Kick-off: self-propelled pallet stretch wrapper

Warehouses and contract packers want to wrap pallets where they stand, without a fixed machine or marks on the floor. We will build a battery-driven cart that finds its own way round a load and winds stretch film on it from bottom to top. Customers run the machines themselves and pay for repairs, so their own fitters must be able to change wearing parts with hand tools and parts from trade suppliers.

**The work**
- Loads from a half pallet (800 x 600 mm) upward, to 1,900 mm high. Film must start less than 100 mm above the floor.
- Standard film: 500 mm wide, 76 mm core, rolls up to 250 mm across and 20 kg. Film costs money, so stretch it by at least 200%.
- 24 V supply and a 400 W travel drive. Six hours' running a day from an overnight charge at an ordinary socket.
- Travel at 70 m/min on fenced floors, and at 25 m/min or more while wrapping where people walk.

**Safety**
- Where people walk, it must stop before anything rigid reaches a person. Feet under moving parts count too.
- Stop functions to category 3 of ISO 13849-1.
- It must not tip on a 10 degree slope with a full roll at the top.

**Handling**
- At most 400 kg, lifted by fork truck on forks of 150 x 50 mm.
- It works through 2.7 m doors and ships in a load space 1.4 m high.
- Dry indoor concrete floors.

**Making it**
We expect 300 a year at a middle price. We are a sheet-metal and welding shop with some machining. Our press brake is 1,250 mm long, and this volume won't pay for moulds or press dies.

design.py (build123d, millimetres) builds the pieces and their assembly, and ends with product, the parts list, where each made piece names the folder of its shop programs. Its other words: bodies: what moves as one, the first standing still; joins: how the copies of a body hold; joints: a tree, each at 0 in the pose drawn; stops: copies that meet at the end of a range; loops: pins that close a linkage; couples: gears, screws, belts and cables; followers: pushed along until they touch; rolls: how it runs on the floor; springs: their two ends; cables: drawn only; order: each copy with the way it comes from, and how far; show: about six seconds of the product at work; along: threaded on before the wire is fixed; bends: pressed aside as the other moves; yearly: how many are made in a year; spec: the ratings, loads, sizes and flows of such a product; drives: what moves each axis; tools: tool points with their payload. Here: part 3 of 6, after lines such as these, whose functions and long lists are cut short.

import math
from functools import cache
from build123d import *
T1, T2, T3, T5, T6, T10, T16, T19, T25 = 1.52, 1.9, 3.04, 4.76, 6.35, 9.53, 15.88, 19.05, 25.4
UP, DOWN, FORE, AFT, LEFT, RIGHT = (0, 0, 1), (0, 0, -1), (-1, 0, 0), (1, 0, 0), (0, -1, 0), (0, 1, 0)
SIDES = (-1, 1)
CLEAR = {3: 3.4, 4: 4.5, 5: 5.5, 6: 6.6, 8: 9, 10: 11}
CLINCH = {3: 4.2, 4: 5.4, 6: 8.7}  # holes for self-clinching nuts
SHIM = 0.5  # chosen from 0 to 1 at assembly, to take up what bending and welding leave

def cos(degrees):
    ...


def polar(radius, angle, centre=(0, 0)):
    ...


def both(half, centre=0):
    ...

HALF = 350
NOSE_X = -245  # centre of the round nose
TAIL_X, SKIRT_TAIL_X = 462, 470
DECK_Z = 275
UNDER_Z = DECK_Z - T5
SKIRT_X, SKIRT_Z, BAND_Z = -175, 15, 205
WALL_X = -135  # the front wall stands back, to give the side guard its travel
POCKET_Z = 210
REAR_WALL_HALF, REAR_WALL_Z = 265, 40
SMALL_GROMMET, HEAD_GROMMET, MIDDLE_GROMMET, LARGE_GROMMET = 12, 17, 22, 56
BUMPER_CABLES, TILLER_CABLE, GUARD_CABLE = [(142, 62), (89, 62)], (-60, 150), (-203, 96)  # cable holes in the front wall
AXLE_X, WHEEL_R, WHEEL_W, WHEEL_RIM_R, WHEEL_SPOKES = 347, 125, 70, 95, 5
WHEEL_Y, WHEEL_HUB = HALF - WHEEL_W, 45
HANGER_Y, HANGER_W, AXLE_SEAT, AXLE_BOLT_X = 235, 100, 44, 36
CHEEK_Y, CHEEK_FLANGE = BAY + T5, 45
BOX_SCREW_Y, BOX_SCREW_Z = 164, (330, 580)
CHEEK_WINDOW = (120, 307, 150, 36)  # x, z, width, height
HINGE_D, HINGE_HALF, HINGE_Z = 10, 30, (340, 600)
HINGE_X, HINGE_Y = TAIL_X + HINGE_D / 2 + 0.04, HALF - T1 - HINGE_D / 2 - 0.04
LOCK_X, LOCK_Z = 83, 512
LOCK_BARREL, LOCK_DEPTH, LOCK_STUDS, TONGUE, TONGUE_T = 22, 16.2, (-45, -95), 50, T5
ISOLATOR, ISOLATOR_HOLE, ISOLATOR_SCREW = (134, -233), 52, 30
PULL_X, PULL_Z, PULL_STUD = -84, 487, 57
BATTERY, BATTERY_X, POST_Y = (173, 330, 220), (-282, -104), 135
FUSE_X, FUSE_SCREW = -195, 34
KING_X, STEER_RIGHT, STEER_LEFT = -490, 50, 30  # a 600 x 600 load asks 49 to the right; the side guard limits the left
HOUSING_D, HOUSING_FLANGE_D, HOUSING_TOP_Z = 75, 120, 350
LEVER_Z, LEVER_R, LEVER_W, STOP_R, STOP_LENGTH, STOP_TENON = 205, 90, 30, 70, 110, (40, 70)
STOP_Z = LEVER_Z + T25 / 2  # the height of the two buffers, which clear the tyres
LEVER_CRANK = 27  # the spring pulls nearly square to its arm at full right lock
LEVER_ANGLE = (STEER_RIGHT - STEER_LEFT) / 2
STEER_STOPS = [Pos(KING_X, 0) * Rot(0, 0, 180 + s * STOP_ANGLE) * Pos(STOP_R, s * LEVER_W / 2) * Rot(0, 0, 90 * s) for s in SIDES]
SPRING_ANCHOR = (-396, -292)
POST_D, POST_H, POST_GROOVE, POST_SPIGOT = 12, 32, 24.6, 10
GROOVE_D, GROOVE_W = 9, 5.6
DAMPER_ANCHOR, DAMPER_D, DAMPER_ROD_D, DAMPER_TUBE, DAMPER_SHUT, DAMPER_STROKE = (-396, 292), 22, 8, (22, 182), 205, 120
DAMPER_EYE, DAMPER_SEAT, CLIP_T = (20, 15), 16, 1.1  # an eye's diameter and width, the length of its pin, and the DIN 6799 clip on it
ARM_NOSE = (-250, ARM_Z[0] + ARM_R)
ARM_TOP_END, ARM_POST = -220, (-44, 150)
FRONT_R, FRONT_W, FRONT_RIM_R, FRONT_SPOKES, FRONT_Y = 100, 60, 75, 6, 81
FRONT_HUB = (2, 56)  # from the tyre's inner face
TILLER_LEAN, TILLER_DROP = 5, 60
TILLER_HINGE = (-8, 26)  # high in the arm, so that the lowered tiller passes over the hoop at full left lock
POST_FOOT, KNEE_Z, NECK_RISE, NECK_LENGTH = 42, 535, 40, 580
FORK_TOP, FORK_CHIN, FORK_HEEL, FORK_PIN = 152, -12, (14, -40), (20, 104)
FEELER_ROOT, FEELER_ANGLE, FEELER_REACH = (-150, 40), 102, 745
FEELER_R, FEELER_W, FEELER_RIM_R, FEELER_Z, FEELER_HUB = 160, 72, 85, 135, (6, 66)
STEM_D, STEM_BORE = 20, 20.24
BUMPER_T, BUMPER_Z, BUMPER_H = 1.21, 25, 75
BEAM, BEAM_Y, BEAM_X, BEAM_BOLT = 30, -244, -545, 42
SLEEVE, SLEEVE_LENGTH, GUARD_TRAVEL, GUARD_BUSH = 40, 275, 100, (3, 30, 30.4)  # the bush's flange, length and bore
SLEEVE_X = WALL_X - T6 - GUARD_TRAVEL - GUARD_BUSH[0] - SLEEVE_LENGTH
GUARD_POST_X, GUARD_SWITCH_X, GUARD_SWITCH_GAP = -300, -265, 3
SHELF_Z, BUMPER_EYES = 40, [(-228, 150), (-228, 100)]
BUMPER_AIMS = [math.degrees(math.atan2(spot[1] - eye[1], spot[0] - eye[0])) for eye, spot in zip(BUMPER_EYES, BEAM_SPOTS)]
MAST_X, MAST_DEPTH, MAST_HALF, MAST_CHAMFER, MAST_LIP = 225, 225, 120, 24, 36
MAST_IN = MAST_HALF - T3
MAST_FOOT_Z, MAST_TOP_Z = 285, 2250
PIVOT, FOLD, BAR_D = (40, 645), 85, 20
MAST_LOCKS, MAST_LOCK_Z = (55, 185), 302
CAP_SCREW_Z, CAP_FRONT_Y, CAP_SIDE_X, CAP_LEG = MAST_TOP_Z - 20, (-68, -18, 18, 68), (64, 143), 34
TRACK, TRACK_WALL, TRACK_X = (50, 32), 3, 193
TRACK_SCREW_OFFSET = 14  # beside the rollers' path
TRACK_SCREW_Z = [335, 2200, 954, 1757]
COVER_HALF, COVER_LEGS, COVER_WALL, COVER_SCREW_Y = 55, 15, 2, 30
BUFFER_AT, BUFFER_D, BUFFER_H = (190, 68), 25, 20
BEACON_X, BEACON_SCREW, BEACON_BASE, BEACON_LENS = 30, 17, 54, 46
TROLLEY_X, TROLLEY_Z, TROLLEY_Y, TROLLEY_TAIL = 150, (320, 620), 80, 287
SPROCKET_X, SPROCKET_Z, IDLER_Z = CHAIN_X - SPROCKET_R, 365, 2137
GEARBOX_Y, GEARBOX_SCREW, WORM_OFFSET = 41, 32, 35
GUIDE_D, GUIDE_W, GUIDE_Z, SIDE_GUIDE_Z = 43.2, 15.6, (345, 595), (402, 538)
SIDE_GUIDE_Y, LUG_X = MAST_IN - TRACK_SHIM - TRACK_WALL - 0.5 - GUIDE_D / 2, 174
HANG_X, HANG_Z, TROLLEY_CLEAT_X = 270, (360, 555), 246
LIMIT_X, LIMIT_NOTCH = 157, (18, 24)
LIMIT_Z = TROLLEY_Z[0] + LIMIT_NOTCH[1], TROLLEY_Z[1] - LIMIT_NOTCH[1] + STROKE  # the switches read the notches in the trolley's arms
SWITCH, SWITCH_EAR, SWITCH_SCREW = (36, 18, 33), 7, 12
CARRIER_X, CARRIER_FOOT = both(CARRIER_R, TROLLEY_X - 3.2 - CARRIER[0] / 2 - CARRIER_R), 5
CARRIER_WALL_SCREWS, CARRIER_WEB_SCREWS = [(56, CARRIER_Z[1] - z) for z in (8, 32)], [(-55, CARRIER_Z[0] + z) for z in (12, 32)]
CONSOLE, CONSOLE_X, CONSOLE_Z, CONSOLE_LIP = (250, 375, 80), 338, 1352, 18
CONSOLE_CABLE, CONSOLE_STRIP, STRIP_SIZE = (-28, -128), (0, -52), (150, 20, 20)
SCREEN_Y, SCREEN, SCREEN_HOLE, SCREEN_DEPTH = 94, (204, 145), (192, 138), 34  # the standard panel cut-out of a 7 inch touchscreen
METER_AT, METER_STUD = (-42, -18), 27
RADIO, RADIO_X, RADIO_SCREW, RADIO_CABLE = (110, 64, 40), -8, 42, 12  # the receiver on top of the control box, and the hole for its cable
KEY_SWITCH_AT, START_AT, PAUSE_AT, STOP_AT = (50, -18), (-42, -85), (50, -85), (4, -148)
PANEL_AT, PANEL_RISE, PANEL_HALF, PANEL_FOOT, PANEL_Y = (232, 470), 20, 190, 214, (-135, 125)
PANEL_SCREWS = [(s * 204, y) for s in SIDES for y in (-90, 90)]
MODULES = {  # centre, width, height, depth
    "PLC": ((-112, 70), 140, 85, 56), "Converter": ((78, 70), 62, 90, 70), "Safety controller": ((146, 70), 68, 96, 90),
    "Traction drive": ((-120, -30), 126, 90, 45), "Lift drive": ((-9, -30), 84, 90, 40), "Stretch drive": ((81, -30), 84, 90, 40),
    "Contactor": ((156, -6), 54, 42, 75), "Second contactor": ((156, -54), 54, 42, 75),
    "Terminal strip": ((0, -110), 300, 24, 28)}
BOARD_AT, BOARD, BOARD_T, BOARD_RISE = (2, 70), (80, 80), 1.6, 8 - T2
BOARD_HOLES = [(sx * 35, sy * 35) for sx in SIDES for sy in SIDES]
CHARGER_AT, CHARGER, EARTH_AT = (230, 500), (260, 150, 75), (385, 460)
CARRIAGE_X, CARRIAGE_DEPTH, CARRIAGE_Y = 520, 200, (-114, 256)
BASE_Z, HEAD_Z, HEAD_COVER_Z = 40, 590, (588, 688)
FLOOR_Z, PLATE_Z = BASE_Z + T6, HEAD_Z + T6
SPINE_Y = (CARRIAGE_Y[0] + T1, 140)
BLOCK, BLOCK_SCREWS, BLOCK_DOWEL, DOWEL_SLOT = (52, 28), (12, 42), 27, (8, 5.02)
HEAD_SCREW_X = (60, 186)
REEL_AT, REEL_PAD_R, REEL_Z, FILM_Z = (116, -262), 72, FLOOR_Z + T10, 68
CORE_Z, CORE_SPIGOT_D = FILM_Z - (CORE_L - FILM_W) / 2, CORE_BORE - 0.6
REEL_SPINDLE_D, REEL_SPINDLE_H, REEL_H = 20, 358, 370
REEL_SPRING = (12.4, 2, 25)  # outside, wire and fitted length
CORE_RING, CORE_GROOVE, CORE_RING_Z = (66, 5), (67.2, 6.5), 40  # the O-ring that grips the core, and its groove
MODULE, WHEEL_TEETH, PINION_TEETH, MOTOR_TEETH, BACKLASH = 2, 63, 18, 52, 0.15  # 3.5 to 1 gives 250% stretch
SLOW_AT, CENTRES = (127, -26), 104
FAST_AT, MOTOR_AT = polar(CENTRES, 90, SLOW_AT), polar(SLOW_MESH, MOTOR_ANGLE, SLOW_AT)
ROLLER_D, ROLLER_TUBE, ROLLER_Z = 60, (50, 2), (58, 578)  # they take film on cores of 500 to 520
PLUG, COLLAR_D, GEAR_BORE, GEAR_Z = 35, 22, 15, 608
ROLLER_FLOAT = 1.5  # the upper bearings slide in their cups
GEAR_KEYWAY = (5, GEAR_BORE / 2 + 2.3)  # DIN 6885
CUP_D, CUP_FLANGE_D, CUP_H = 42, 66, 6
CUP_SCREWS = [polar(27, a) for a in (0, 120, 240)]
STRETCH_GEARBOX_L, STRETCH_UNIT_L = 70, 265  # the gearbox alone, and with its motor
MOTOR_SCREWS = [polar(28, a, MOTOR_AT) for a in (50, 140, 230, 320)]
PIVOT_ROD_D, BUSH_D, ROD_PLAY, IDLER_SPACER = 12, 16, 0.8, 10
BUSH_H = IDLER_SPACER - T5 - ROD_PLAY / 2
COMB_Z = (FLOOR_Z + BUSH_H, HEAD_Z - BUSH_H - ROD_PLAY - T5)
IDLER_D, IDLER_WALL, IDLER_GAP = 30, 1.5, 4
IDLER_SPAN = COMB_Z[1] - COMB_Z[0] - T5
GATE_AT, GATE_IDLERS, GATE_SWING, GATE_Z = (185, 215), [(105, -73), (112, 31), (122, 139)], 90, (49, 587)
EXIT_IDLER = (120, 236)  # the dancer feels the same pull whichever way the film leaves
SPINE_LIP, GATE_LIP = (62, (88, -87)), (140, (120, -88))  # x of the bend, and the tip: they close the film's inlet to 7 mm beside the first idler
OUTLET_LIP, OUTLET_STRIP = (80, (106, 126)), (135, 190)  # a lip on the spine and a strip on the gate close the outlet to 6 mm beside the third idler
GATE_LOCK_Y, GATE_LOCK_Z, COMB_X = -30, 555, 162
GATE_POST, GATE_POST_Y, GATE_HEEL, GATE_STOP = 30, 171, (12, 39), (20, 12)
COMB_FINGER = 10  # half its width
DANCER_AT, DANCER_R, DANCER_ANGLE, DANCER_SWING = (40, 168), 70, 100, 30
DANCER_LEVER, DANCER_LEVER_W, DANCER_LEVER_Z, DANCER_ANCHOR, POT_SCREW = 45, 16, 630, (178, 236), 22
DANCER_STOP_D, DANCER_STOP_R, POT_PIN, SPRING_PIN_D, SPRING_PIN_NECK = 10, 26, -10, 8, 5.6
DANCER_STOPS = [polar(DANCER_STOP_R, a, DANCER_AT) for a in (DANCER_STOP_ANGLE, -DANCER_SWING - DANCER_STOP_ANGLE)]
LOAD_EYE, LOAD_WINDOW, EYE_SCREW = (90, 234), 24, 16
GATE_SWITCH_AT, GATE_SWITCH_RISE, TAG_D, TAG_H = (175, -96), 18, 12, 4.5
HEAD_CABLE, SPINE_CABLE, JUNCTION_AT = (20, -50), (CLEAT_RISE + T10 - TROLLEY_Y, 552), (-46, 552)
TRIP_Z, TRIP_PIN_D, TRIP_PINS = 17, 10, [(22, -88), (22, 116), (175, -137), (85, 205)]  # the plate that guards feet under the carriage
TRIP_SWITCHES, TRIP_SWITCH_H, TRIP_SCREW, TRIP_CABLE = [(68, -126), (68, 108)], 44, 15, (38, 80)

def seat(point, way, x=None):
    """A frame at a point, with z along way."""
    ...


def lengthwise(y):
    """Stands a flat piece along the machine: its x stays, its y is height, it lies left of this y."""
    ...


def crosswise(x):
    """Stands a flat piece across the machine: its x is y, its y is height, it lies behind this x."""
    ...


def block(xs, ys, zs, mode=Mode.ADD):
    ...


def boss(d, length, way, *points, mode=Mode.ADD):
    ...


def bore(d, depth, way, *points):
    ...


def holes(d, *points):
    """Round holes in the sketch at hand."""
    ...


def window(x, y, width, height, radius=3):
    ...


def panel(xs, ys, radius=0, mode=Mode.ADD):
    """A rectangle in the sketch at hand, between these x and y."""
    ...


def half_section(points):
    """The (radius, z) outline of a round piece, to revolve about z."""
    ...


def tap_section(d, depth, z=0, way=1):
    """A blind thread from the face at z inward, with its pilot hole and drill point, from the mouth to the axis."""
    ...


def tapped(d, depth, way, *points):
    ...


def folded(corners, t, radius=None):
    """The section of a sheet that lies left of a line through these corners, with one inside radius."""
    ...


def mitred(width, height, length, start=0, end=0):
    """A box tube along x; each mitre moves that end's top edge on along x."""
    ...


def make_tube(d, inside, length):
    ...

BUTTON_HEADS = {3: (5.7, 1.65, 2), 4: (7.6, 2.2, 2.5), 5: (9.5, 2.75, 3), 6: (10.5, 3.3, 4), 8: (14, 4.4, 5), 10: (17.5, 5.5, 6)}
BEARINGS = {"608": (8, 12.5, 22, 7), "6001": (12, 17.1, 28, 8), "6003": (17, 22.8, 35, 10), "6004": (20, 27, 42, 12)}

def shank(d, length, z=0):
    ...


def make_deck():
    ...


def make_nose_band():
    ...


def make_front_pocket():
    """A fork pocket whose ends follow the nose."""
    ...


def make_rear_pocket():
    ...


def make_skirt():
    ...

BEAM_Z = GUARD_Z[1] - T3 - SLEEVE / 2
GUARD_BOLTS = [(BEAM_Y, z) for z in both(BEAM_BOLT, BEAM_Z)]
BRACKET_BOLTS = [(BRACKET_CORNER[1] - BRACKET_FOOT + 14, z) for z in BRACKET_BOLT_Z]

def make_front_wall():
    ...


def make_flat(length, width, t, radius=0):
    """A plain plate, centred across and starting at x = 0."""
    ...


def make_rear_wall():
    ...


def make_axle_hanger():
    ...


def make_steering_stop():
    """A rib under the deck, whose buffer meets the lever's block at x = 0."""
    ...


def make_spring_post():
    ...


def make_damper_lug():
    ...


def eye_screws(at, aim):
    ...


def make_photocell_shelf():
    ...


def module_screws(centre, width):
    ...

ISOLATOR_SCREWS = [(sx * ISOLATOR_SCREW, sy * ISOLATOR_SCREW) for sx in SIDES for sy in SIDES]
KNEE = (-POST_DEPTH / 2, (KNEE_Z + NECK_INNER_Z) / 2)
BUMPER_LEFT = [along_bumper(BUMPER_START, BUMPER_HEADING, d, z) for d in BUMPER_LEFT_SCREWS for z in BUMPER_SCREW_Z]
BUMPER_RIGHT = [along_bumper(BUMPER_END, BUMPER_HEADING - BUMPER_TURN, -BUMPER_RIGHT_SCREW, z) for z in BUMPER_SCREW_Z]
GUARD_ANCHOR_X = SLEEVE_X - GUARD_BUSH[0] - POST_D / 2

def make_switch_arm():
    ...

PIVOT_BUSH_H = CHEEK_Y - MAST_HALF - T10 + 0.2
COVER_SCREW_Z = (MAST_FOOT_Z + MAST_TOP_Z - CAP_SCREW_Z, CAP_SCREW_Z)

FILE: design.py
def make_screen_strap():
    """Its feet bear on the back of the face, and its screws draw the screen in."""
    half, back = SCREEN_HOLE[1] / 2 + 4, -SCREEN_DEPTH - T1
    with BuildPart() as strap:
        extrude(Plane.YZ * folded([(-half, -T2), (-half, back), (half, back), (half, -T2)], T1), 20, both=True)
        bore(CLEAR[4], T1, UP, *[(0, y, back) for y in both(45)])
    return strap.part


def make_battery_meter():
    with BuildPart() as meter:
        with BuildSketch():
            RectangleRounded(64, 32, 2)
        extrude(amount=3)
        block(both(22), both(10), (2.5, 3), Mode.SUBTRACT)
        block(both(21.5), both(12), (-22, 0))
        boss(3, 8, DOWN, *[(x, 0, 0) for x in both(METER_STUD)])
    return meter.part


def make_button(d, head):
    """A threaded barrel with its contacts, under a head given as (radius, z) from the panel up."""
    with BuildPart() as button:
        revolve(half_section([(0, -2 * d), (0.4 * d, -2 * d), (0.4 * d, -0.7 * d), (d / 2, -0.7 * d), (d / 2, 0), *head, (0, head[-1][1])]), Axis.Z)
    return button.part


PUSH_HEAD = [(15, 0), (15, 8), (14, 10), (12, 10), (12, 12), (11, 13)]
MUSHROOM_HEAD = [(15, 0), (15, 10), (10, 10), (10, 16), (20, 18), (20, 25), (17, 29), (9, 31)]
JOG_HEAD = [(9.5, 0), (9.5, 3), (7, 3), (7, 7), (6, 8)]


def make_key_switch():
    with BuildPart() as switch:
        add(make_button(22, PUSH_HEAD))
        with BuildSketch(Plane.YZ):
            panel(both(11), (12, 34), 6)
        extrude(amount=2, both=True)
    return switch.part


def make_beacon_base():
    with BuildPart() as base:
        revolve(half_section([(0, 0), (23, 0), (23, 6), (11, 6), (11, 9), (15, 13), (15, 21), (9, 25), (9, 29), (25, 33), (25, BEACON_BASE), (0, BEACON_BASE)]), Axis.Z)
        bore(4, 6, UP, *[(0, y, 0) for y in both(BEACON_SCREW)])
    return base.part


def make_beacon_sounder():
    with BuildPart() as sounder:
        revolve(half_section([(0, 0), (25, 0), (25, 12), (23, 12), (23, 16), (25, 16), (25, 22), (23, 22), (23, 26), (25, 26), (25, 34), (21, 38), (0, 38)]), Axis.Z)
    return sounder.part


def make_radio_receiver():
    """A case with a stub aerial; z = 0 is its foot."""
    width, depth, height = RADIO
    with BuildPart() as radio:
        block(both(width / 2), both(depth / 2), (0, height))
        chamfer(radio.edges().group_by(Axis.Z)[-1], 3)
        boss(10, 60, UP, (width / 2 - 12, 0, height))
        bore(4, 8, UP, *[(x, 0, 0) for x in both(RADIO_SCREW)])
    return radio.part


def make_isolator():
    with BuildPart() as isolator:
        with BuildSketch():
            RectangleRounded(72, 72, 6)
            holes(CLEAR[3], *ISOLATOR_SCREWS)
        extrude(amount=8)
        boss(60, 4, UP, (0, 0, 8))
        with BuildSketch():
            RectangleRounded(ISOLATOR_HOLE - 2, ISOLATOR_HOLE - 2, 5)
        extrude(amount=-55)
    return isolator.part


def make_isolator_knob():
    with BuildPart() as knob:
        revolve(half_section([(0, 0), (29, 0), (31, 4), (31, 14), (26, 14), (25, 5), (0, 5)]), Axis.Z)
        block(both(27), both(5), (4, 20))
    return knob.part


def make_battery():
    with BuildPart() as battery:
        with BuildSketch():
            RectangleRounded(*BATTERY[:2], 6)
        extrude(amount=BATTERY[2])
        boss(20, 8, UP, *[(0, y, BATTERY[2]) for y in both(POST_Y)])
    return battery.part


def make_module(width, height, depth, fins=False, screw=4):
    """A cased unit with two ears and a row of terminals along its lower edge."""
    with BuildPart() as unit:
        block(both(width / 2), both(min(height / 2, 14)), (0, 3))
        block(both(width / 2 - 11), both(height / 2), (0, depth))
        if height > 40:
            block(both(width / 2), (-height / 2, 14 - height / 2), (depth - 12, depth), Mode.SUBTRACT)
        for k in range(int((width - 30) // 10) if fins else 0):
            block(both(2, 20 - width / 2 + 10 * k), (24 - height / 2, height / 2), (depth - 10, depth), Mode.SUBTRACT)
        bore(CLEAR[screw], 3, UP, *[(x, y, 0) for x, y in module_screws((0, 0), width)])
    return unit.part


def make_charger():
    """Its mains inlet, IEC 60320 C14, faces the right door."""
    x, depth = CHARGER[0] / 2 - 40, CHARGER[2]
    with BuildPart() as charger:
        add(make_module(*CHARGER, fins=True))
        block(both(17, x), both(13), (depth - 10, depth + 2))
        block(both(12, x), both(8), (depth - 15, depth + 2), Mode.SUBTRACT)
    return charger.part


def make_electrical_plate():
    half = [(PANEL_HALF, -T2), (PANEL_HALF, -PANEL_RISE), (PANEL_FOOT, -PANEL_RISE)]
    with BuildPart() as plate:
        extrude(Plane.XZ.offset(-PANEL_Y[1]) * folded([(-x, z) for x, z in half[::-1]] + half, T2), PANEL_Y[1] - PANEL_Y[0])
        bore(CLEAR[5], T2, UP, *[(x, y, -PANEL_RISE) for x, y in PANEL_SCREWS])
        bore(CLINCH[4], T2, DOWN, *[(x, y, 0) for centre, width, *_ in MODULES.values() for x, y in module_screws(centre, width)])
        bore(4.2, T2, DOWN, *[(BOARD_AT[0] + x, BOARD_AT[1] + y, 0) for x, y in BOARD_HOLES])
    return plate.part


def make_relay_board():
    with BuildPart() as board:
        with BuildSketch():
            Rectangle(*BOARD)
            holes(3.2, *BOARD_HOLES)
        extrude(amount=BOARD_T)
    return board.part


def make_proximity_switch():
    """It senses at its tip, along z."""
    with BuildPart() as switch:
        block(both(SWITCH[0] / 2), both(SWITCH[1] / 2), (0, SWITCH_EAR))
        block(both(7), both(SWITCH[1] / 2), (0, SWITCH[2]))
        bore(CLEAR[3], SWITCH_EAR, UP, *[(x, 0, 0) for x in both(SWITCH_SCREW)])
    return switch.part


def make_photocell():
    """It looks along x."""
    with BuildPart() as eye:
        block(both(8), both(EYE_SCREW + 5), (0, 3))
        block(both(16), both(10), (0, 32))
        boss(14, 4, AFT, (16, 0, 22))
        bore(CLEAR[4], 3, UP, *[(0, y, 0) for y in both(EYE_SCREW)])
    return eye.part


# Film carriage

CARRIAGE_IN = (T1, CARRIAGE_DEPTH - T1), (CARRIAGE_Y[0] + T1, CARRIAGE_Y[1] - T1)
BLOCK_AT = [(T1 + T3, SPINE_Y[0] + T3 + BLOCK[1] / 2), (T1 + T3, SPINE_Y[1] - T3 - BLOCK[1] / 2)]
HEAD_SCREWS = [(x + d, y) for x, y in BLOCK_AT for d in BLOCK_SCREWS]
HEAD_DOWELS = [(x + BLOCK_DOWEL, y) for x, y in BLOCK_AT]
TRIP_TRAVEL = BASE_Z - CUP_H - BUTTON_HEADS[5][1] - TRIP_Z - T2
CUP_POINTS = [(x + u, y + v) for x, y in (SLOW_AT, FAST_AT) for u, v in CUP_SCREWS]
GATE_SWITCH_SCREWS = [(x, GATE_SWITCH_AT[1]) for x in both(SWITCH_SCREW, GATE_SWITCH_AT[0])]
TONGUE_X = CARRIAGE_DEPTH - LOCK_DEPTH - TONGUE_T / 2


def roller_holes():
    holes(CUP_D + 0.3, SLOW_AT, FAST_AT)
    holes(5, *CUP_POINTS)
    holes(BUSH_D, GATE_AT, DANCER_AT)


def carriage_outline():
    panel(*CARRIAGE_IN)
    panel(both(REEL_PAD_R, REEL_AT[0]), (REEL_AT[1], 0))
    with Locations(REEL_AT):
        Circle(REEL_PAD_R)


def make_carriage_base():
    with BuildPart() as base:
        with BuildSketch():
            carriage_outline()
            roller_holes()
            holes(CLEAR[10], REEL_AT)
            holes(CLEAR[5], EXIT_IDLER)
            holes(TRIP_PIN_D + 1, *TRIP_PINS, *TRIP_SWITCHES)
            holes(4, *[(u, y) for x, y in TRIP_SWITCHES for u in both(TRIP_SCREW, x)])
        extrude(amount=T6)
    return base.part


def make_trip_plate():
    """It hangs under the whole carriage on four pins; a foot lifts or tilts it, and that opens one of two switches."""
    with BuildPart() as plate:
        with BuildSketch() as plan:
            carriage_outline()
            fillet(plan.vertices().filter_by_position(Axis.Y, *CARRIAGE_Y), 5)
            holes(TRIP_PIN_D - 1.8, *TRIP_PINS)
            holes(11, EXIT_IDLER)  # the way in for that idler's screw
        extrude(amount=T2)
    return plate.part


def make_trip_pin():
    r, top = TRIP_PIN_D / 2, FLOOR_Z - TRIP_Z
    with BuildPart() as pin:
        revolve(half_section([(0, 0), (r - 1.5, 0), (r - 1, 0.5), (r - 1, T2), (r, T2), (r, top - 0.5), (r - 0.5, top), *tap_section(5, 10, top, -1)]), Axis.Z)
    return pin.part


def make_trip_switch():
    with BuildPart() as switch:
        block(both(TRIP_SCREW + 5), both(8), (0, 3))
        block(both(10), both(8), (0, TRIP_SWITCH_H))
        bore(6.1, 24, UP, (0, 0, 0))
        bore(CLEAR[4], 3, UP, *[(x, 0, 0) for x in both(TRIP_SCREW)])
    return switch.part


def make_carriage_spine():
    front, (left, right) = T1, SPINE_Y
    with BuildPart() as spine:
        extrude(Plane.XY.offset(FLOOR_Z) * folded([OUTLET_LIP[1], (OUTLET_LIP[0], right), (front, right), (front, left), (SPINE_LIP[0], left), SPINE_LIP[1]], T3), HEAD_Z - FLOOR_Z)
        bore(MIDDLE_GROMMET, T3, AFT, (front, *SPINE_CABLE))
        bore(SMALL_GROMMET, T3, RIGHT, (TRIP_CABLE[0], left, TRIP_CABLE[1]))
        bore(3, T3, AFT, *[(front, y, z) for y, z in module_screws(JUNCTION_AT, 76)])
    return spine.part


def make_corner_block():
    with BuildPart() as corner:
        with BuildSketch() as plan:
            panel((0, BLOCK[0]), both(BLOCK[1] / 2))
            chamfer(plan.vertices().group_by(Axis.X)[0], 3)
            holes(6, *[(x, 0) for x in BLOCK_SCREWS])
            holes(4.98, (BLOCK_DOWEL, 0))
        extrude(amount=T10)
    return corner.part


def make_carriage_lug():
    hang = MAST_X + HANG_X - CARRIAGE_X
    with BuildPart() as lug:
        with BuildSketch() as face:
            panel((hang - 17, T1), (HANG_Z[0] - 25, HANG_Z[1] + 25))
            chamfer(face.vertices().group_by(Axis.X)[0], 8)
            holes(CLEAR[10], *[(hang, z) for z in HANG_Z])
        extrude(amount=T6)
    return lug.part


def make_carriage_head(slotted=True):
    with BuildPart() as head:
        with BuildSketch():
            panel(*CARRIAGE_IN, 3)
            roller_holes()
            holes(CLEAR[6], *HEAD_SCREWS)
            holes(36.3, MOTOR_AT)
            holes(CLEAR[5], *MOTOR_SCREWS)
            holes(DANCER_STOP_D - 0.02, *DANCER_STOPS)
            holes(SPRING_PIN_D - 0.02, DANCER_ANCHOR)
            holes(DOWEL_SLOT[1], HEAD_DOWELS[0])
            if slotted:
                with Locations(HEAD_DOWELS[1]):  # a slot toward the first dowel takes up the pitch that welding leaves
                    SlotOverall(*DOWEL_SLOT, rotation=90, mode=Mode.SUBTRACT)
            holes(CLEAR[5], EXIT_IDLER)
            holes(HEAD_GROMMET, HEAD_CABLE)
            holes(4, *[(DANCER_AT[0], y) for y in both(POT_SCREW, DANCER_AT[1])], *eye_screws(LOAD_EYE, 90))
            holes(3, *GATE_SWITCH_SCREWS)
            window(*GATE_SWITCH_AT, 15, SWITCH[1] + 1, 0.5)  # the gate switch looks down through this at a coded tag in the shut gate's comb
            window(TONGUE_X - 1.6, GATE_LOCK_Y - 16, TONGUE_T + 3.6, 60, 1)  # the gate's tongue bears on this slot's rear side
        extrude(amount=T6)
        for y, way in zip(CARRIAGE_IN[1], (RIGHT, LEFT)):
            tapped(4, 8, way, *[(x, y, T6 / 2) for x in HEAD_SCREW_X])
    return head.part


def make_head_cover():
    """Drawn upside down: a tray whose corners are closed by the long sides."""
    height, (left, right), gap = HEAD_COVER_Z[1] - HEAD_COVER_Z[0], CARRIAGE_Y, 2.5 * T1
    with BuildPart() as cover:
        extrude(Plane.XZ.offset(left + gap) * folded([(0, height), (0, 0), (CARRIAGE_DEPTH, 0), (CARRIAGE_DEPTH, height)], T1), right - left - 2 * gap)
        extrude(Plane.YZ.offset(gap) * folded([(-right, height), (-right, 0), (-left, 0), (-left, height)], T1), CARRIAGE_DEPTH - 2 * gap)
        for x in ((0, T1), (CARRIAGE_DEPTH - T1, CARRIAGE_DEPTH)):
            block(x, (0.3 - right, -0.3 - left), (gap + 1, height))
        bore(CLEAR[4], right - left, RIGHT, *[(x, -right, HEAD_COVER_Z[1] - HEAD_Z - T6 / 2) for x in HEAD_SCREW_X])
        bore(LOAD_WINDOW, T1, RIGHT, (LOAD_EYE[0], -right, HEAD_COVER_Z[1] - PLATE_Z - 22))
    return cover.part

def make_bearing_cup():
    """z = 0 is the plate's inner face."""
    _, _, outside, width = BEARINGS["6003"]
    r, s, f, top = outside / 2 + 0.01, CUP_D / 2, CUP_FLANGE_D / 2, T6 + CUP_H
    with BuildPart() as cup:
        revolve(half_section([(r + 0.5, 0), (s - 0.5, 0), (s, 0.5), (s, T6), (f, T6), (f, top - 0.5), (f - 0.5, top), (15, top), (15, width), (r, width), (r, 0.5)]), Axis.Z)
        bore(CLEAR[5], CUP_H, UP, *[(x, y, T6) for x, y in CUP_SCREWS])
    return cup.part


ROLLER_LENGTH = ROLLER_Z[1] - ROLLER_Z[0]
GEAR_KEY_Z = GEAR_Z + T16 / 2 - 0.5


def plug_section(collar):
    """A long, close plug keeps a journal in line with the roller's drawn tube, and its flange stops on the tube's end at z = 0, where it is tack welded."""
    r, f = ROLLER_TUBE[0] / 2 - ROLLER_TUBE[1] - 0.02, ROLLER_TUBE[0] / 2 - 0.5
    return [(0, -PLUG), (r - 1, -PLUG), (r, 1 - PLUG), (r, 0), (f, 0), (f, 2), (COLLAR_D / 2, 2), (COLLAR_D / 2, collar), (8.502, collar)]


def make_foot_journal():
    collar = ROLLER_Z[0] - FLOOR_Z
    with BuildPart() as journal:
        revolve(half_section([*plug_section(collar), (8.502, collar + 10), (7.7, collar + 10.8), (0, collar + 10.8)]), Axis.Z)
    return journal.part


def gear_keyway(z):
    with BuildSketch(Plane.YZ.offset(GEAR_BORE / 2 - 3)) as slot:
        with Locations((0, z)):
            SlotOverall(12, 5, rotation=90)
    extrude(slot.sketch, 4, mode=Mode.SUBTRACT)


def make_drive_journal():
    shoulder, r = GEAR_Z - ROLLER_Z[1], GEAR_BORE / 2 - 0.01
    end = shoulder + T16 - 0.5
    with BuildPart() as journal:
        revolve(half_section([*plug_section(HEAD_Z - ROLLER_FLOAT - ROLLER_Z[1]), (8.502, shoulder - 0.3), (8.2, shoulder), (r, shoulder), (r, end - 0.5), (r - 0.5, end), *tap_section(5, 10, end, -1)]), Axis.Z)
        gear_keyway(GEAR_KEY_Z - ROLLER_Z[1])
    return journal.part


def make_roller_tube():
    return make_tube(ROLLER_TUBE[0], ROLLER_TUBE[0] - 2 * ROLLER_TUBE[1], ROLLER_LENGTH)


def make_roller_sleeve():
    return make_tube(ROLLER_D, ROLLER_TUBE[0], ROLLER_LENGTH)


def gear_holes(teeth, centre):
    holes(centre, (0, 0))
    if teeth > PINION_TEETH:
        holes(round(0.3 * teeth), *[polar(round(0.57 * teeth), a) for a in range(30, 360, 60)])


def make_gear_blank(teeth, pilot):
    with BuildPart() as blank:
        with BuildSketch():
            Circle(MODULE * (teeth / 2 + 1))
            gear_holes(teeth, pilot)
        extrude(amount=T16)
    return blank.part


def make_gear(teeth):
    """Involute teeth of 20 degrees, the first on x, where the keyway is too."""
    pitch = MODULE * teeth / 2
    base, root, tip = pitch * cos(20), pitch - 1.25 * MODULE, pitch + MODULE

    def half_tooth(r):
        involute = [math.tan(a) - a for a in (math.radians(20), math.acos(min(base / r, 1)))]
        return math.degrees((math.pi * MODULE - 2 * BACKLASH) / 4 / pitch + involute[0] - involute[1])
    first = max(base, root)
    radii = [first + (tip - first) * k / 4 for k in range(5)]
    with BuildPart() as gear:
        with BuildSketch():
            with BuildLine():
                for angle in (360 * k / teeth for k in range(teeth)):
                    for s in SIDES:
                        Spline(*[polar(r, angle + s * half_tooth(r)) for r in radii])
                        if base > root:
                            Line(*[polar(r, angle + s * half_tooth(base)) for r in (root, base)])
                    Line(*[polar(tip, angle + a) for a in both(half_tooth(tip))])
                    Line(polar(root, angle + half_tooth(first)), polar(root, angle + 360 / teeth - half_tooth(first)))
            make_face()
            gear_holes(teeth, GEAR_BORE)
            panel((0, GEAR_KEYWAY[1]), both(GEAR_KEYWAY[0] / 2), mode=Mode.SUBTRACT)
        extrude(amount=T16)
    return gear.part


def make_stretch_gear():
    return make_gear(WHEEL_TEETH)


def make_stretch_pinion():
    return make_gear(PINION_TEETH)


def make_motor_gear():
    return make_gear(MOTOR_TEETH)


def make_stretch_motor():
    """It hangs under the head plate, whose underside is z = 0."""
    with BuildPart() as motor:
        revolve(half_section([(0, -STRETCH_UNIT_L), (36, -STRETCH_UNIT_L), (36, -STRETCH_GEARBOX_L), (34, -STRETCH_GEARBOX_L),
                              (34, 0), (18, 0), (18, 4), (8.55, 4), (8.55, -30), (0, -30)]), Axis.Z)
        tapped(5, 10, DOWN, *[(x - MOTOR_AT[0], y - MOTOR_AT[1], 0) for x, y in MOTOR_SCREWS])
    return motor.part


def make_stretch_shaft():
    shoulder, r = GEAR_Z - HEAD_Z, GEAR_BORE / 2 - 0.01
    end = shoulder + T16 - 0.5
    with BuildPart() as shaft:
        revolve(half_section([(0, -29.9), (8.5, -29.9), (8.5, 4.1), (10, 4.1), (10, shoulder), (r, shoulder), (r, end), *tap_section(5, 10, end, -1)]), Axis.Z)
        gear_keyway(GEAR_KEY_Z - HEAD_Z)
    return shaft.part


def make_pivot_bearing():
    """A flanged bush for the gate's and the dancer's rods; z = 0 is the plate's inner face."""
    r, inside = BUSH_D / 2 + 0.02, PIVOT_ROD_D / 2 + 0.1
    with BuildPart() as bush:
        revolve(half_section([(inside, -6), (r - 0.5, -6), (r, -5.5), (r, 0), (11, 0), (11, BUSH_H), (inside, BUSH_H)]), Axis.Z)
    return bush.part


DANCER_ROD_TOP = DANCER_LEVER_Z + T10
PIN_GROOVE = (DANCER_ROD_TOP - HEAD_Z) / 2


def make_spring_pin():
    r, neck, (low, high) = SPRING_PIN_D / 2, SPRING_PIN_NECK / 2, both(2.3, PIN_GROOVE)
    with BuildPart() as pin:
        revolve(half_section([*shank(SPRING_PIN_D, low, low), (neck, low), (neck, high), (r, high), (r, 30), (0, 30)]), Axis.Z)
    return pin.part


def make_gate_rod():
    return make_tube(PIVOT_ROD_D, 0, PLATE_Z - BASE_Z - 1)


def make_dancer_rod():
    with BuildPart() as rod:
        boss(PIVOT_ROD_D, DANCER_ROD_TOP - BASE_Z, UP, (0, 0, 0))
        bore(3.98, PIVOT_ROD_D, RIGHT, (0, -PIVOT_ROD_D / 2, DANCER_LEVER_Z + T10 / 2 - BASE_Z))
    return rod.part


def make_gate_post():
    """It keeps the gate from twisting under the film's pull."""
    with BuildPart() as post:
        mitred(GATE_POST, GATE_POST, IDLER_SPAN)
    return post.part


def make_outlet_strip():
    return make_flat(IDLER_SPAN, OUTLET_STRIP[1] - OUTLET_STRIP[0], T2)


def make_gate_stop():
    return make_flat(*GATE_STOP, T10)


def make_gate_comb():
    """Its fingers carry the idlers in between the rollers; its heel meets a block when the gate is open."""
    inner = CARRIAGE_DEPTH - T2
    with BuildPart() as comb:
        with BuildSketch():
            panel((COMB_X, inner), (CARRIAGE_Y[0] + 5, GATE_POST_Y + GATE_POST / 2 + 2))
            panel((GATE_AT[0] - GATE_HEEL[0], inner), (0, GATE_AT[1] + GATE_HEEL[1]))
            for x, y in GATE_IDLERS:
                panel((x - COMB_FINGER, COMB_X + 12), both(COMB_FINGER, y), 5)
            holes(CLEAR[5], *GATE_IDLERS)
            holes(PIVOT_ROD_D + 0.3, GATE_AT)
            holes(TAG_D + 0.2, GATE_SWITCH_AT)
            window(TONGUE_X + 0.7, GATE_LOCK_Y - 19, TONGUE_T + 2, 68, 1)  # this slot's front side backs the tongue, just under the head plate
        extrude(amount=T5)
    return comb.part


def make_gate_panel():
    with BuildPart() as gate:
        extrude(Plane.XY.offset(GATE_Z[0]) * folded([GATE_LIP[1], (GATE_LIP[0], CARRIAGE_Y[0]), (CARRIAGE_DEPTH, CARRIAGE_Y[0]), (CARRIAGE_DEPTH, GATE_AT[1] + 10)], T2), GATE_Z[1] - GATE_Z[0])
        with BuildSketch(Plane.YZ.offset(CARRIAGE_DEPTH)):
            with Locations((GATE_LOCK_Y, GATE_LOCK_Z)):
                Circle(LOCK_BARREL / 2 + 0.25)
                with Locations(*[(0, z) for z in LOCK_STUDS]):
                    Circle(CLEAR[4] / 2)
            with Locations((75, 300)):  # slots through which the film is watched
                with GridLocations(36, 90, 5, 5):
                    SlotOverall(60, 8, rotation=90)
        extrude(amount=-T2, mode=Mode.SUBTRACT)
    return gate.part


def make_dancer_arm():
    with BuildPart() as arm:
        with BuildSketch():
            panel((-12, DANCER_R + 12), both(12), 11)
            holes(PIVOT_ROD_D + 0.3, (0, 0))
            holes(CLEAR[5], (DANCER_R, 0))
        extrude(amount=T5)
    return arm.part


def make_dancer_lever():
    with BuildPart() as lever:
        with BuildSketch():
            panel((0, DANCER_LEVER + 9), both(DANCER_LEVER_W / 2), 3)
            Circle(14)
            holes(PIVOT_ROD_D + 0.1, (0, 0))
            holes(SPRING_PIN_D - 0.02, (DANCER_LEVER, 0))
            holes(3.1, (POT_PIN, 0))
        extrude(amount=T10)
        bore(4, 28, RIGHT, (0, -14, T10 / 2))
    return lever.part


def make_potentiometer():
    with BuildPart() as case:
        block(both(6), both(POT_SCREW + 5), (0, 3))
        boss(32, 14, UP, (0, 0, 0))
        bore(17.1, 14, UP, (0, 0, 0))
        bore(20, 8, UP, (0, 0, 3))
        bore(CLEAR[4], 3, UP, *[(0, y, 0) for y in both(POT_SCREW)])
    return case.part


def make_potentiometer_rotor():
    with BuildPart() as rotor:
        boss(17, 15, UP, (0, 0, 0.5))
        boss(19.8, 7.8, UP, (0, 0, 3.1))
        boss(26, 1.3, UP, (0, 0, 14.2))
        boss(3, 24, UP, (POT_PIN, 0, 15.5))  # the dancer's lever turns it by this pin
        bore(PIVOT_ROD_D + 0.1, 16, UP, (0, 0, 0))
    return rotor.part


def make_idler_tube():
    return make_tube(IDLER_D, IDLER_D - 2 * IDLER_WALL, IDLER_SPAN - 2 * IDLER_GAP)


def make_idler_cap():
    """z = 0 is the tube's end; the bearing sits flush with the cap's rim."""
    _, _, outside, width = BEARINGS["608"]
    r, s = IDLER_D / 2 - IDLER_WALL + 0.04, outside / 2 - 0.02
    with BuildPart() as cap:
        revolve(half_section([(s + 0.4, -2), (IDLER_D / 2, -2), (IDLER_D / 2, 0), (r, 0), (r, 11), (r - 1, 12), (8.5, 12), (8.5, width - 2), (s, width - 2), (s, -1.6)]), Axis.Z)
    return cap.part


def make_idler_pin():
    """z = 0 is the arm's face."""
    collar = IDLER_GAP - 2
    with BuildPart() as pin:
        revolve(half_section([(2.5, 0), (6, 0), (6, collar), (4.002, collar), (4.002, collar + 8.5), (3.5, collar + 9), (2.5, collar + 9)]), Axis.Z)
    return pin.part


def make_reel_spindle():
    with BuildPart() as spindle:
        boss(REEL_SPINDLE_D, REEL_SPINDLE_H, UP, (0, 0, 0))
        tapped(10, 24, UP, (0, 0, 0))
        tapped(8, 16, DOWN, (0, 0, REEL_SPINDLE_H))
    return spindle.part


def make_reel_stud():
    """DIN 939; the reel's bearing slides on its plain shank."""
    with BuildPart() as stud:
        revolve(half_section([*shank(8, 10), (3.97, 0), (3.97, 33), (4, 33), (4, 54.6), (3.6, 55), (0, 55)]), Axis.Z)
    return stud.part


# Reel brake: a nut sets a spring that presses the reel, through a ball bearing, onto a felt ring. At 180 N it holds the film back with 22 N (full roll) to 31 N (core),
# and on that the slow roller's 150 degrees of wrap hold 300 N or more, against the 150 to 270 N of the stretch
REEL_WASHER, REEL_WASHER_BORE = 3, 44
REEL_TUBE = (28, 24)
REEL_SEAT_Z, REEL_FOOT_D = CORE_Z - REEL_Z - REEL_WASHER, 70


def make_core_foot():
    """Its spigot fits a 76 mm film core."""
    r, inside, socket = CORE_SPIGOT_D / 2, STEM_BORE / 2, REEL_TUBE[0] / 2 - 0.04
    floor, (low, high) = CORE_GROOVE[0] / 2, both(CORE_GROOVE[1] / 2, CORE_RING_Z)
    with BuildPart() as holder:
        revolve(half_section([(inside, 0), (49, 0), (50, 1), (50, REEL_SEAT_Z), (r, REEL_SEAT_Z), (r, low), (floor, low), (floor, high), (r, high), (r, 55), (24, 80),
                              (socket + 0.5, 80), (socket, 79.5), (socket, 55), (inside, 55)]), Axis.Z)
    return holder.part


def make_core_head():
    _, _, outside, width = BEARINGS["608"]
    r, inside, socket, s = CORE_SPIGOT_D / 2, STEM_BORE / 2, REEL_TUBE[0] / 2 - 0.04, outside / 2 - 0.02
    with BuildPart() as holder:
        revolve(half_section([(socket + 0.5, -45), (r - 1, -45), (r, -44), (r, -30), (20, 0), (s + 0.4, 0), (s, -0.4), (s, -width), (8.5, -width), (8.5, -10),
                              (inside, -10), (inside, -25), (socket, -25), (socket, -44.5)]), Axis.Z)
    return holder.part


REEL_TUBE_LENGTH = REEL_H - 25 - 55 - REEL_WASHER


def make_reel_tube():
    return make_tube(*REEL_TUBE, REEL_TUBE_LENGTH)


def make_reel_washer():
    return make_tube(REEL_FOOT_D, REEL_WASHER_BORE, REEL_WASHER)


def make_reel_spring():
    outer, wire, length = REEL_SPRING
    return make_tube(outer, outer - 2 * wire, length)


def make_reel_foot():
    return make_tube(REEL_FOOT_D, CLEAR[10], REEL_Z - FLOOR_Z)


# Frames of the sub-assemblies, and the seats of their fasteners

FLIP = Rot(180, 0, 0)
STEERING = Pos(KING_X, 0, 0) * Rot(0, 0, -STEER_RIGHT)
LEVER = STEERING * Pos(0, 0, LEVER_Z) * Rot(0, 0, LEVER_ANGLE)
LEVER_POST = LEVER * Pos(*polar(LEVER_R, LEVER_CRANK))
DAMPER_PIN = Pos(*DAMPER_ANCHOR, LEVER_Z + DAMPER_SEAT)
DAMPER_SPAN = LEVER_POST.position - Vector(*DAMPER_ANCHOR, LEVER_Z)
DAMPER = DAMPER_PIN * seat((0, 0, -DAMPER_SEAT / 2), UP, DAMPER_SPAN)
TILLER = STEERING * Pos(ARM_NOSE[0], 0, ARM_NOSE[1]) * Rot(0, TILLER_LEAN, 0)
TILLER_AXIS = TILLER * lengthwise(0) * Pos(*TILLER_HINGE)
GUARD_SWITCH = seat((GUARD_SWITCH_X, BEAM_Y + SLEEVE / 2 + TAG_H + GUARD_SWITCH_GAP + SWITCH[2], BEAM_Z), LEFT, AFT)
NECK = TILLER * Pos(KNEE[0], 0, KNEE[1]) * Rot(0, -NECK_RISE, 0)
TILLER_END = NECK * crosswise(NECK_LENGTH)
FEELER = STEERING * Pos(*FEELER_ROOT) * Rot(0, 0, FEELER_ANGLE)
STEM = FEELER * Pos(FEELER_REACH, 0, 0)
MAST = Pos(MAST_X, 0, 0)
LIFT_SHAFT = MAST * seat((SPROCKET_X, 0, SPROCKET_Z), LEFT, AFT)
LIFT_IDLER = MAST * seat((SPROCKET_X, 0, IDLER_Z), LEFT, AFT)
LIFT_MOTOR = MAST * Pos(SPROCKET_X - WORM_OFFSET, (GEARBOX_Y + MAST_IN) / 2, SPROCKET_Z + 48)
KING_CAP = Pos(KING_X, 0, HOUSING_TOP_Z)
BEACON = MAST * Pos(BEACON_X, 0, MAST_TOP_Z)
CONSOLE_BODY = seat((CONSOLE_X, -MAST_HALF - CONSOLE[2], CONSOLE_Z), LEFT, AFT)
FACE = CONSOLE_BODY * Pos(0, 0, T2)
CONSOLE_TERMINALS = CONSOLE_BODY * Pos(*CONSOLE_STRIP, T2 - CONSOLE[2])
RADIO_SEAT = Pos(CONSOLE_X + RADIO_X, -MAST_HALF - CONSOLE[2] / 2, CONSOLE_Z + CONSOLE[1] / 2)
PANEL = seat((PANEL_AT[0], -CHEEK_Y - PANEL_RISE, PANEL_AT[1]), LEFT, AFT)
CHARGER_SEAT = seat((CHARGER_AT[0], CHEEK_Y, CHARGER_AT[1]), RIGHT, FORE)
CARRIAGE = Pos(CARRIAGE_X, 0, 0)
DANCER = CARRIAGE * Pos(*DANCER_AT)
REEL = CARRIAGE * Pos(*REEL_AT, REEL_Z)
REEL_TOP = REEL * Pos(0, 0, REEL_H)
JUNCTION = CARRIAGE * crosswise(T1 + T3) * Pos(*JUNCTION_AT)
BATTERY_TOP = DECK_Z + BATTERY[2]
FUSE = Pos(FUSE_X, 0, BATTERY_TOP + T5)


def sides(x, y, z):
    """A seat on the left and one on the right, both facing outward."""
    return [seat((x, s * y, z), (0, s, 0), AFT) for s in SIDES]


def each(frames, *steps):
    return [frame * step for frame in frames for step in steps]


def above(points, z=0, frame=Location()):
    return [frame * Pos(x, y, z) for x, y in points]


def ears(frame, width):
    return above(module_screws((0, 0), width), 3, frame)


def spring_between(outer, wire, a, b, seats):
    """The sizes and the frame of a tension spring that is hooked round two posts of these diameters, which stand along z of a and b."""
    way, (first, second) = (b.position - a.position).normalized(), ((d + wire) / 2 + 0.05 for d in seats)
    return outer, wire, seat(a.position - way * first, way, Plane(a).z_dir.cross(way)), (b.position - a.position).length + first + second


def behind(seats, depth):
    """The seats of the nuts that these screws meet behind so much sheet."""
    return each(seats, Pos(0, 0, -depth) * FLIP)


def meshed(centre, teeth):
    """The frame of a gear that meshes with the motor's."""
    angle = math.degrees(math.atan2(centre[1] - MOTOR_AT[1], centre[0] - MOTOR_AT[0]))
    return CARRIAGE * Pos(*centre) * Rot(0, 0, angle + 180 + (180 + angle * MOTOR_TEETH) / teeth)


REAR_WHEELS = sides(AXLE_X, WHEEL_Y, WHEEL_R)
FRONT_WHEELS = each([STEERING], *sides(0, FRONT_Y, FRONT_R))
FRONT_BEARINGS = each(FRONT_WHEELS, Pos(0, 0, FRONT_HUB[0]), Pos(0, 0, FRONT_HUB[1] - BEARINGS["6004"][3]))
FEELER_BEARINGS = each([STEM * Pos(0, 0, FEELER_Z)], Pos(0, 0, FEELER_HUB[0]), Pos(0, 0, FEELER_HUB[1] - BEARINGS["6003"][3]))
KING_BEARINGS = [Pos(KING_X, 0, UNDER_Z), Pos(KING_X, 0, HOUSING_TOP_Z) * FLIP]
SPRING_POSTS = [Pos(*SPRING_ANCHOR, UNDER_Z) * FLIP, Pos(GUARD_POST_X, BEAM_Y, BEAM_Z - SLEEVE / 2) * FLIP, STEERING * seat((ARM_POST[0], -POST_GROOVE, ARM_POST[1]), RIGHT)]
GUARD_ANCHOR = Pos(GUARD_ANCHOR_X, BEAM_Y, BEAM_Z - BEAM / 2) * FLIP
GUARD_BUSHES = [seat((SLEEVE_X + x, BEAM_Y, BEAM_Z), outward, UP) for x, outward in ((0, FORE), (SLEEVE_LENGTH, AFT))]
HOOKS = each([*SPRING_POSTS, LEVER_POST, GUARD_ANCHOR], Pos(0, 0, POST_GROOVE))
DANCER_PINS = [CARRIAGE * Pos(*DANCER_ANCHOR, HEAD_Z), DANCER * Pos(DANCER_LEVER, 0, DANCER_ROD_TOP) * FLIP]
# The steering spring gives 24 N m at full right lock and 43 straight ahead; the dancer's balances 23 to 104 N of film, and the PLC sets the point between
# Let go straight ahead, the steering takes a second to swing to the right against its damper, and meets the buffer with about 1 J; from left lock with 3 J at most
STEERING_SPRING = spring_between(46, 5.3, HOOKS[0], HOOKS[3], (GROOVE_D, GROOVE_D))  # outside, wire, frame, length
GUARD_SPRING = spring_between(22, 2.2, HOOKS[4], HOOKS[1], (GROOVE_D, GROOVE_D))  # 42 to 96 N
TILLER_SPRING = spring_between(28, 3.6, HOOKS[2], TILLER * Pos(FORK_PIN[0], 0, FORK_PIN[1]), (GROOVE_D, 10))
DANCER_SPRING = spring_between(30, 4.2, *each(DANCER_PINS, Pos(0, 0, PIN_GROOVE)), (SPRING_PIN_NECK, SPRING_PIN_NECK))
HINGES = [Pos(HINGE_X, s * HINGE_Y, z) for s in SIDES for z in HINGE_Z]
LOCKS = [seat((LOCK_X, -HALF, LOCK_Z), LEFT, AFT), seat((LOCK_X, HALF, LOCK_Z), RIGHT, FORE), CARRIAGE * crosswise(CARRIAGE_DEPTH) * Pos(GATE_LOCK_Y, GATE_LOCK_Z)]
LOCK_BACKS = each(LOCKS, Pos(0, 0, -LOCK_DEPTH - TONGUE_T) * FLIP)
LOCK_NUTS = [lock * Pos(0, y, -t) * FLIP for lock, t in zip(LOCKS, (T1, T1, T2)) for y in LOCK_STUDS]
PULLS = sides(PULL_X, HALF, PULL_Z)
PULL_NUTS = each(PULLS, *[Pos(x, 0, -T1) * FLIP for x in both(PULL_STUD)])
BOX_SCREWS = [seat((x, s * BOX_SCREW_Y, z), way) for s in SIDES for x, way in ((0, FORE), (TAIL_X, AFT)) for z in BOX_SCREW_Z]
BUMPER_SCREWS = each(BUMPER_LEFT, Pos(0, 0, T3)) + BUMPER_RIGHT
BUMPER_NUTS = each(BUMPER_LEFT, Pos(0, 0, -BUMPER_T) * FLIP) + each(BUMPER_RIGHT, Pos(0, 0, -BUMPER_T - T3) * FLIP)
PIVOT_BUSHES = sides(MAST_X + PIVOT[0], MAST_HALF + T10, PIVOT[1])
PIVOT_SCREWS = each(PIVOT_BUSHES, Pos(0, 0, PIVOT_BUSH_H + 4))
LOCK_SCREWS = [place for x in MAST_LOCKS for place in sides(MAST_X + x, CHEEK_Y, MAST_LOCK_Z)]
TRACK_SCREWS = [seat((MAST_X + TRACK_X + TRACK_SCREW_OFFSET, s * MAST_HALF, z), (0, s, 0)) for s in SIDES for z in TRACK_SCREW_Z]
CAP_SCREWS = [seat((MAST_X, y, CAP_SCREW_Z), FORE) for y in CAP_FRONT_Y] + [p for x in CAP_SIDE_X for p in sides(MAST_X + x, MAST_HALF, CAP_SCREW_Z)]
COVER_SCREWS = [MAST * seat((MAST_DEPTH, y, z), AFT) for y in both(COVER_SCREW_Y) for z in COVER_SCREW_Z]
BUMPER_BOLTS = [(seat((WALL_X - t, y, z), FORE), t + T5) for t, bolts in ((T6, GUARD_BOLTS), (T3, BRACKET_BOLTS)) for y, z in bolts]
CLEAT = MAST * seat((TROLLEY_CLEAT_X, T10 - TROLLEY_Y, SPINE_CABLE[1]), RIGHT, FORE)
CARRIER_SCREWS = [MAST * seat((x, CARRIER_FOOT - MAST_IN, z), RIGHT) for x, z in CARRIER_WALL_SCREWS] + [MAST * seat((TROLLEY_X - 3, y, z), FORE) for y, z in CARRIER_WEB_SCREWS]
SHAFT_ENDS = [*each(FRONT_WHEELS, Pos(0, 0, FRONT_HUB[1])), FEELER_BEARINGS[0] * FLIP]
WINDOW_TRIMS = sides(CHEEK_WINDOW[0], CHEEK_Y, CHEEK_WINDOW[1])
EARTH = seat((EARTH_AT[0], CHEEK_Y, EARTH_AT[1]), RIGHT)
BUFFERS = [MAST * seat((BUFFER_AT[0], y, z), way) for z, way in ((MAST_FOOT_Z + T3, UP), (MAST_TOP_Z - T3, DOWN)) for y in both(BUFFER_AT[1])]
STEER_BUFFERS = each(STEER_STOPS, seat((BUFFER_H, 0, STOP_Z), FORE))
GUIDES = [p for z in GUIDE_Z for p in sides(MAST_X + TRACK_X, TROLLEY_Y, z)] + [MAST * seat((LUG_X + T10, s * SIDE_GUIDE_Y, z), AFT) for z in SIDE_GUIDE_Z for s in SIDES]
HANGER_SCREWS = [p for z in HANG_Z for p in sides(MAST_X + HANG_X, TROLLEY_Y + SHIM + T6, z)]
SWITCHES = [MAST * seat((LIMIT_X, -MAST_IN, LIMIT_Z[0]), RIGHT, UP), MAST * seat((LIMIT_X, MAST_IN, LIMIT_Z[1]), LEFT, UP)]
SWITCH_SCREWS = each([*SWITCHES, GUARD_SWITCH], *[Pos(x, 0, SWITCH_EAR) for x in both(SWITCH_SCREW)])
EYES = [*[Pos(*eye, SHELF_Z + T5) * Rot(0, 0, aim) for eye, aim in zip(BUMPER_EYES, BUMPER_AIMS)], CARRIAGE * Pos(*LOAD_EYE, PLATE_Z) * Rot(0, 0, 90)]
MODULE_SEATS = {name: PANEL * Pos(*centre) for name, (centre, *_) in MODULES.items()}
MODULE_SCREWS = [place for name, frame in MODULE_SEATS.items() for place in ears(frame, MODULES[name][1])]
BUTTONS = above([KEY_SWITCH_AT, START_AT, PAUSE_AT, STOP_AT], 0, FACE)
GEARS = [meshed(SLOW_AT, WHEEL_TEETH), meshed(FAST_AT, PINION_TEETH), CARRIAGE * Pos(*MOTOR_AT)]
ROLLERS = GEARS[:2]
CUPS = each(above([SLOW_AT, FAST_AT], 0, CARRIAGE), Pos(0, 0, FLOOR_Z) * FLIP, Pos(0, 0, HEAD_Z))
CUP_SEATS = each(CUPS, *above(CUP_SCREWS, T6 + CUP_H))
ROLLER_BEARINGS = [cup * Pos(0, 0, z) for cup, z in zip(CUPS, (0, -ROLLER_FLOAT) * 2)]
TRIP_SEATS = above(TRIP_SWITCHES, FLOOR_Z, CARRIAGE)
ROD_BUSHES = each(above([GATE_AT, DANCER_AT], 0, CARRIAGE), Pos(0, 0, FLOOR_Z), Pos(0, 0, HEAD_Z) * FLIP)
IDLERS = above([*GATE_IDLERS, polar(DANCER_R, DANCER_ANGLE, DANCER_AT)], 0, CARRIAGE)
EXIT_SPACERS = each([CARRIAGE * Pos(*EXIT_IDLER)], Pos(0, 0, FLOOR_Z), Pos(0, 0, HEAD_Z) * FLIP)
IDLER_ENDS = each(IDLERS, Pos(0, 0, COMB_Z[0] + T5), Pos(0, 0, COMB_Z[1]) * FLIP) + each(EXIT_SPACERS, Pos(0, 0, IDLER_SPACER))
IDLER_SCREWS, EXIT_SCREWS = behind(IDLER_ENDS[:-2], T5), behind(EXIT_SPACERS, T6)
SMALL_GROMMETS = [seat((WALL_X, *hole), FORE) for hole in (*BUMPER_CABLES, TILLER_CABLE, GUARD_CABLE)]
HEAD_COVER_SCREWS = [CARRIAGE * seat((x, y, HEAD_Z + T6 / 2), way) for y, way in zip(CARRIAGE_Y, (LEFT, RIGHT)) for x in HEAD_SCREW_X]


def placed(places, piece):
    return [place * piece for place in places]


if __name__ == "__main__":
    assembly = Compound(children=[
        Pos(0, 0, UNDER_Z) * make_deck(),  # Deck-1
        Pos(NOSE_X, 0, BAND_Z) * make_nose_band(),  # Nose band-1
        Pos(0, 0, POCKET_Z) * make_front_pocket(),  # Front fork pocket-1
        Pos(0, 0, POCKET_Z) * make_rear_pocket(),  # Rear fork pocket-1
        *placed([lengthwise(T3 - HALF), lengthwise(HALF)], make_skirt()),  # Skirt
        crosswise(WALL_X) * make_front_wall(),  # Front wall-1
        seat((TAIL_X - T3, 0, REAR_WALL_Z), AFT, UP) * make_rear_wall(),  # Rear wall-1
        *placed([lengthwise(s * HANGER_Y + T16 / 2) * Pos(AXLE_X, WHEEL_R) for s in SIDES], make_axle_hanger()),  # Axle hanger
        *placed(each(STEER_STOPS, lengthwise(T16 / 2) * Pos(0, UNDER_Z)), make_steering_stop()),  # Steering stop
        *placed(SPRING_POSTS, make_spring_post()),  # Spring post
        Pos(0, 0, SHELF_Z) * make_photocell_shelf(),  # Photocell shelf-1
        GUARD_SWITCH * make_switch_arm(),  # Switch arm-1
        DAMPER_PIN * make_damper_lug(),  # Damper lug-1
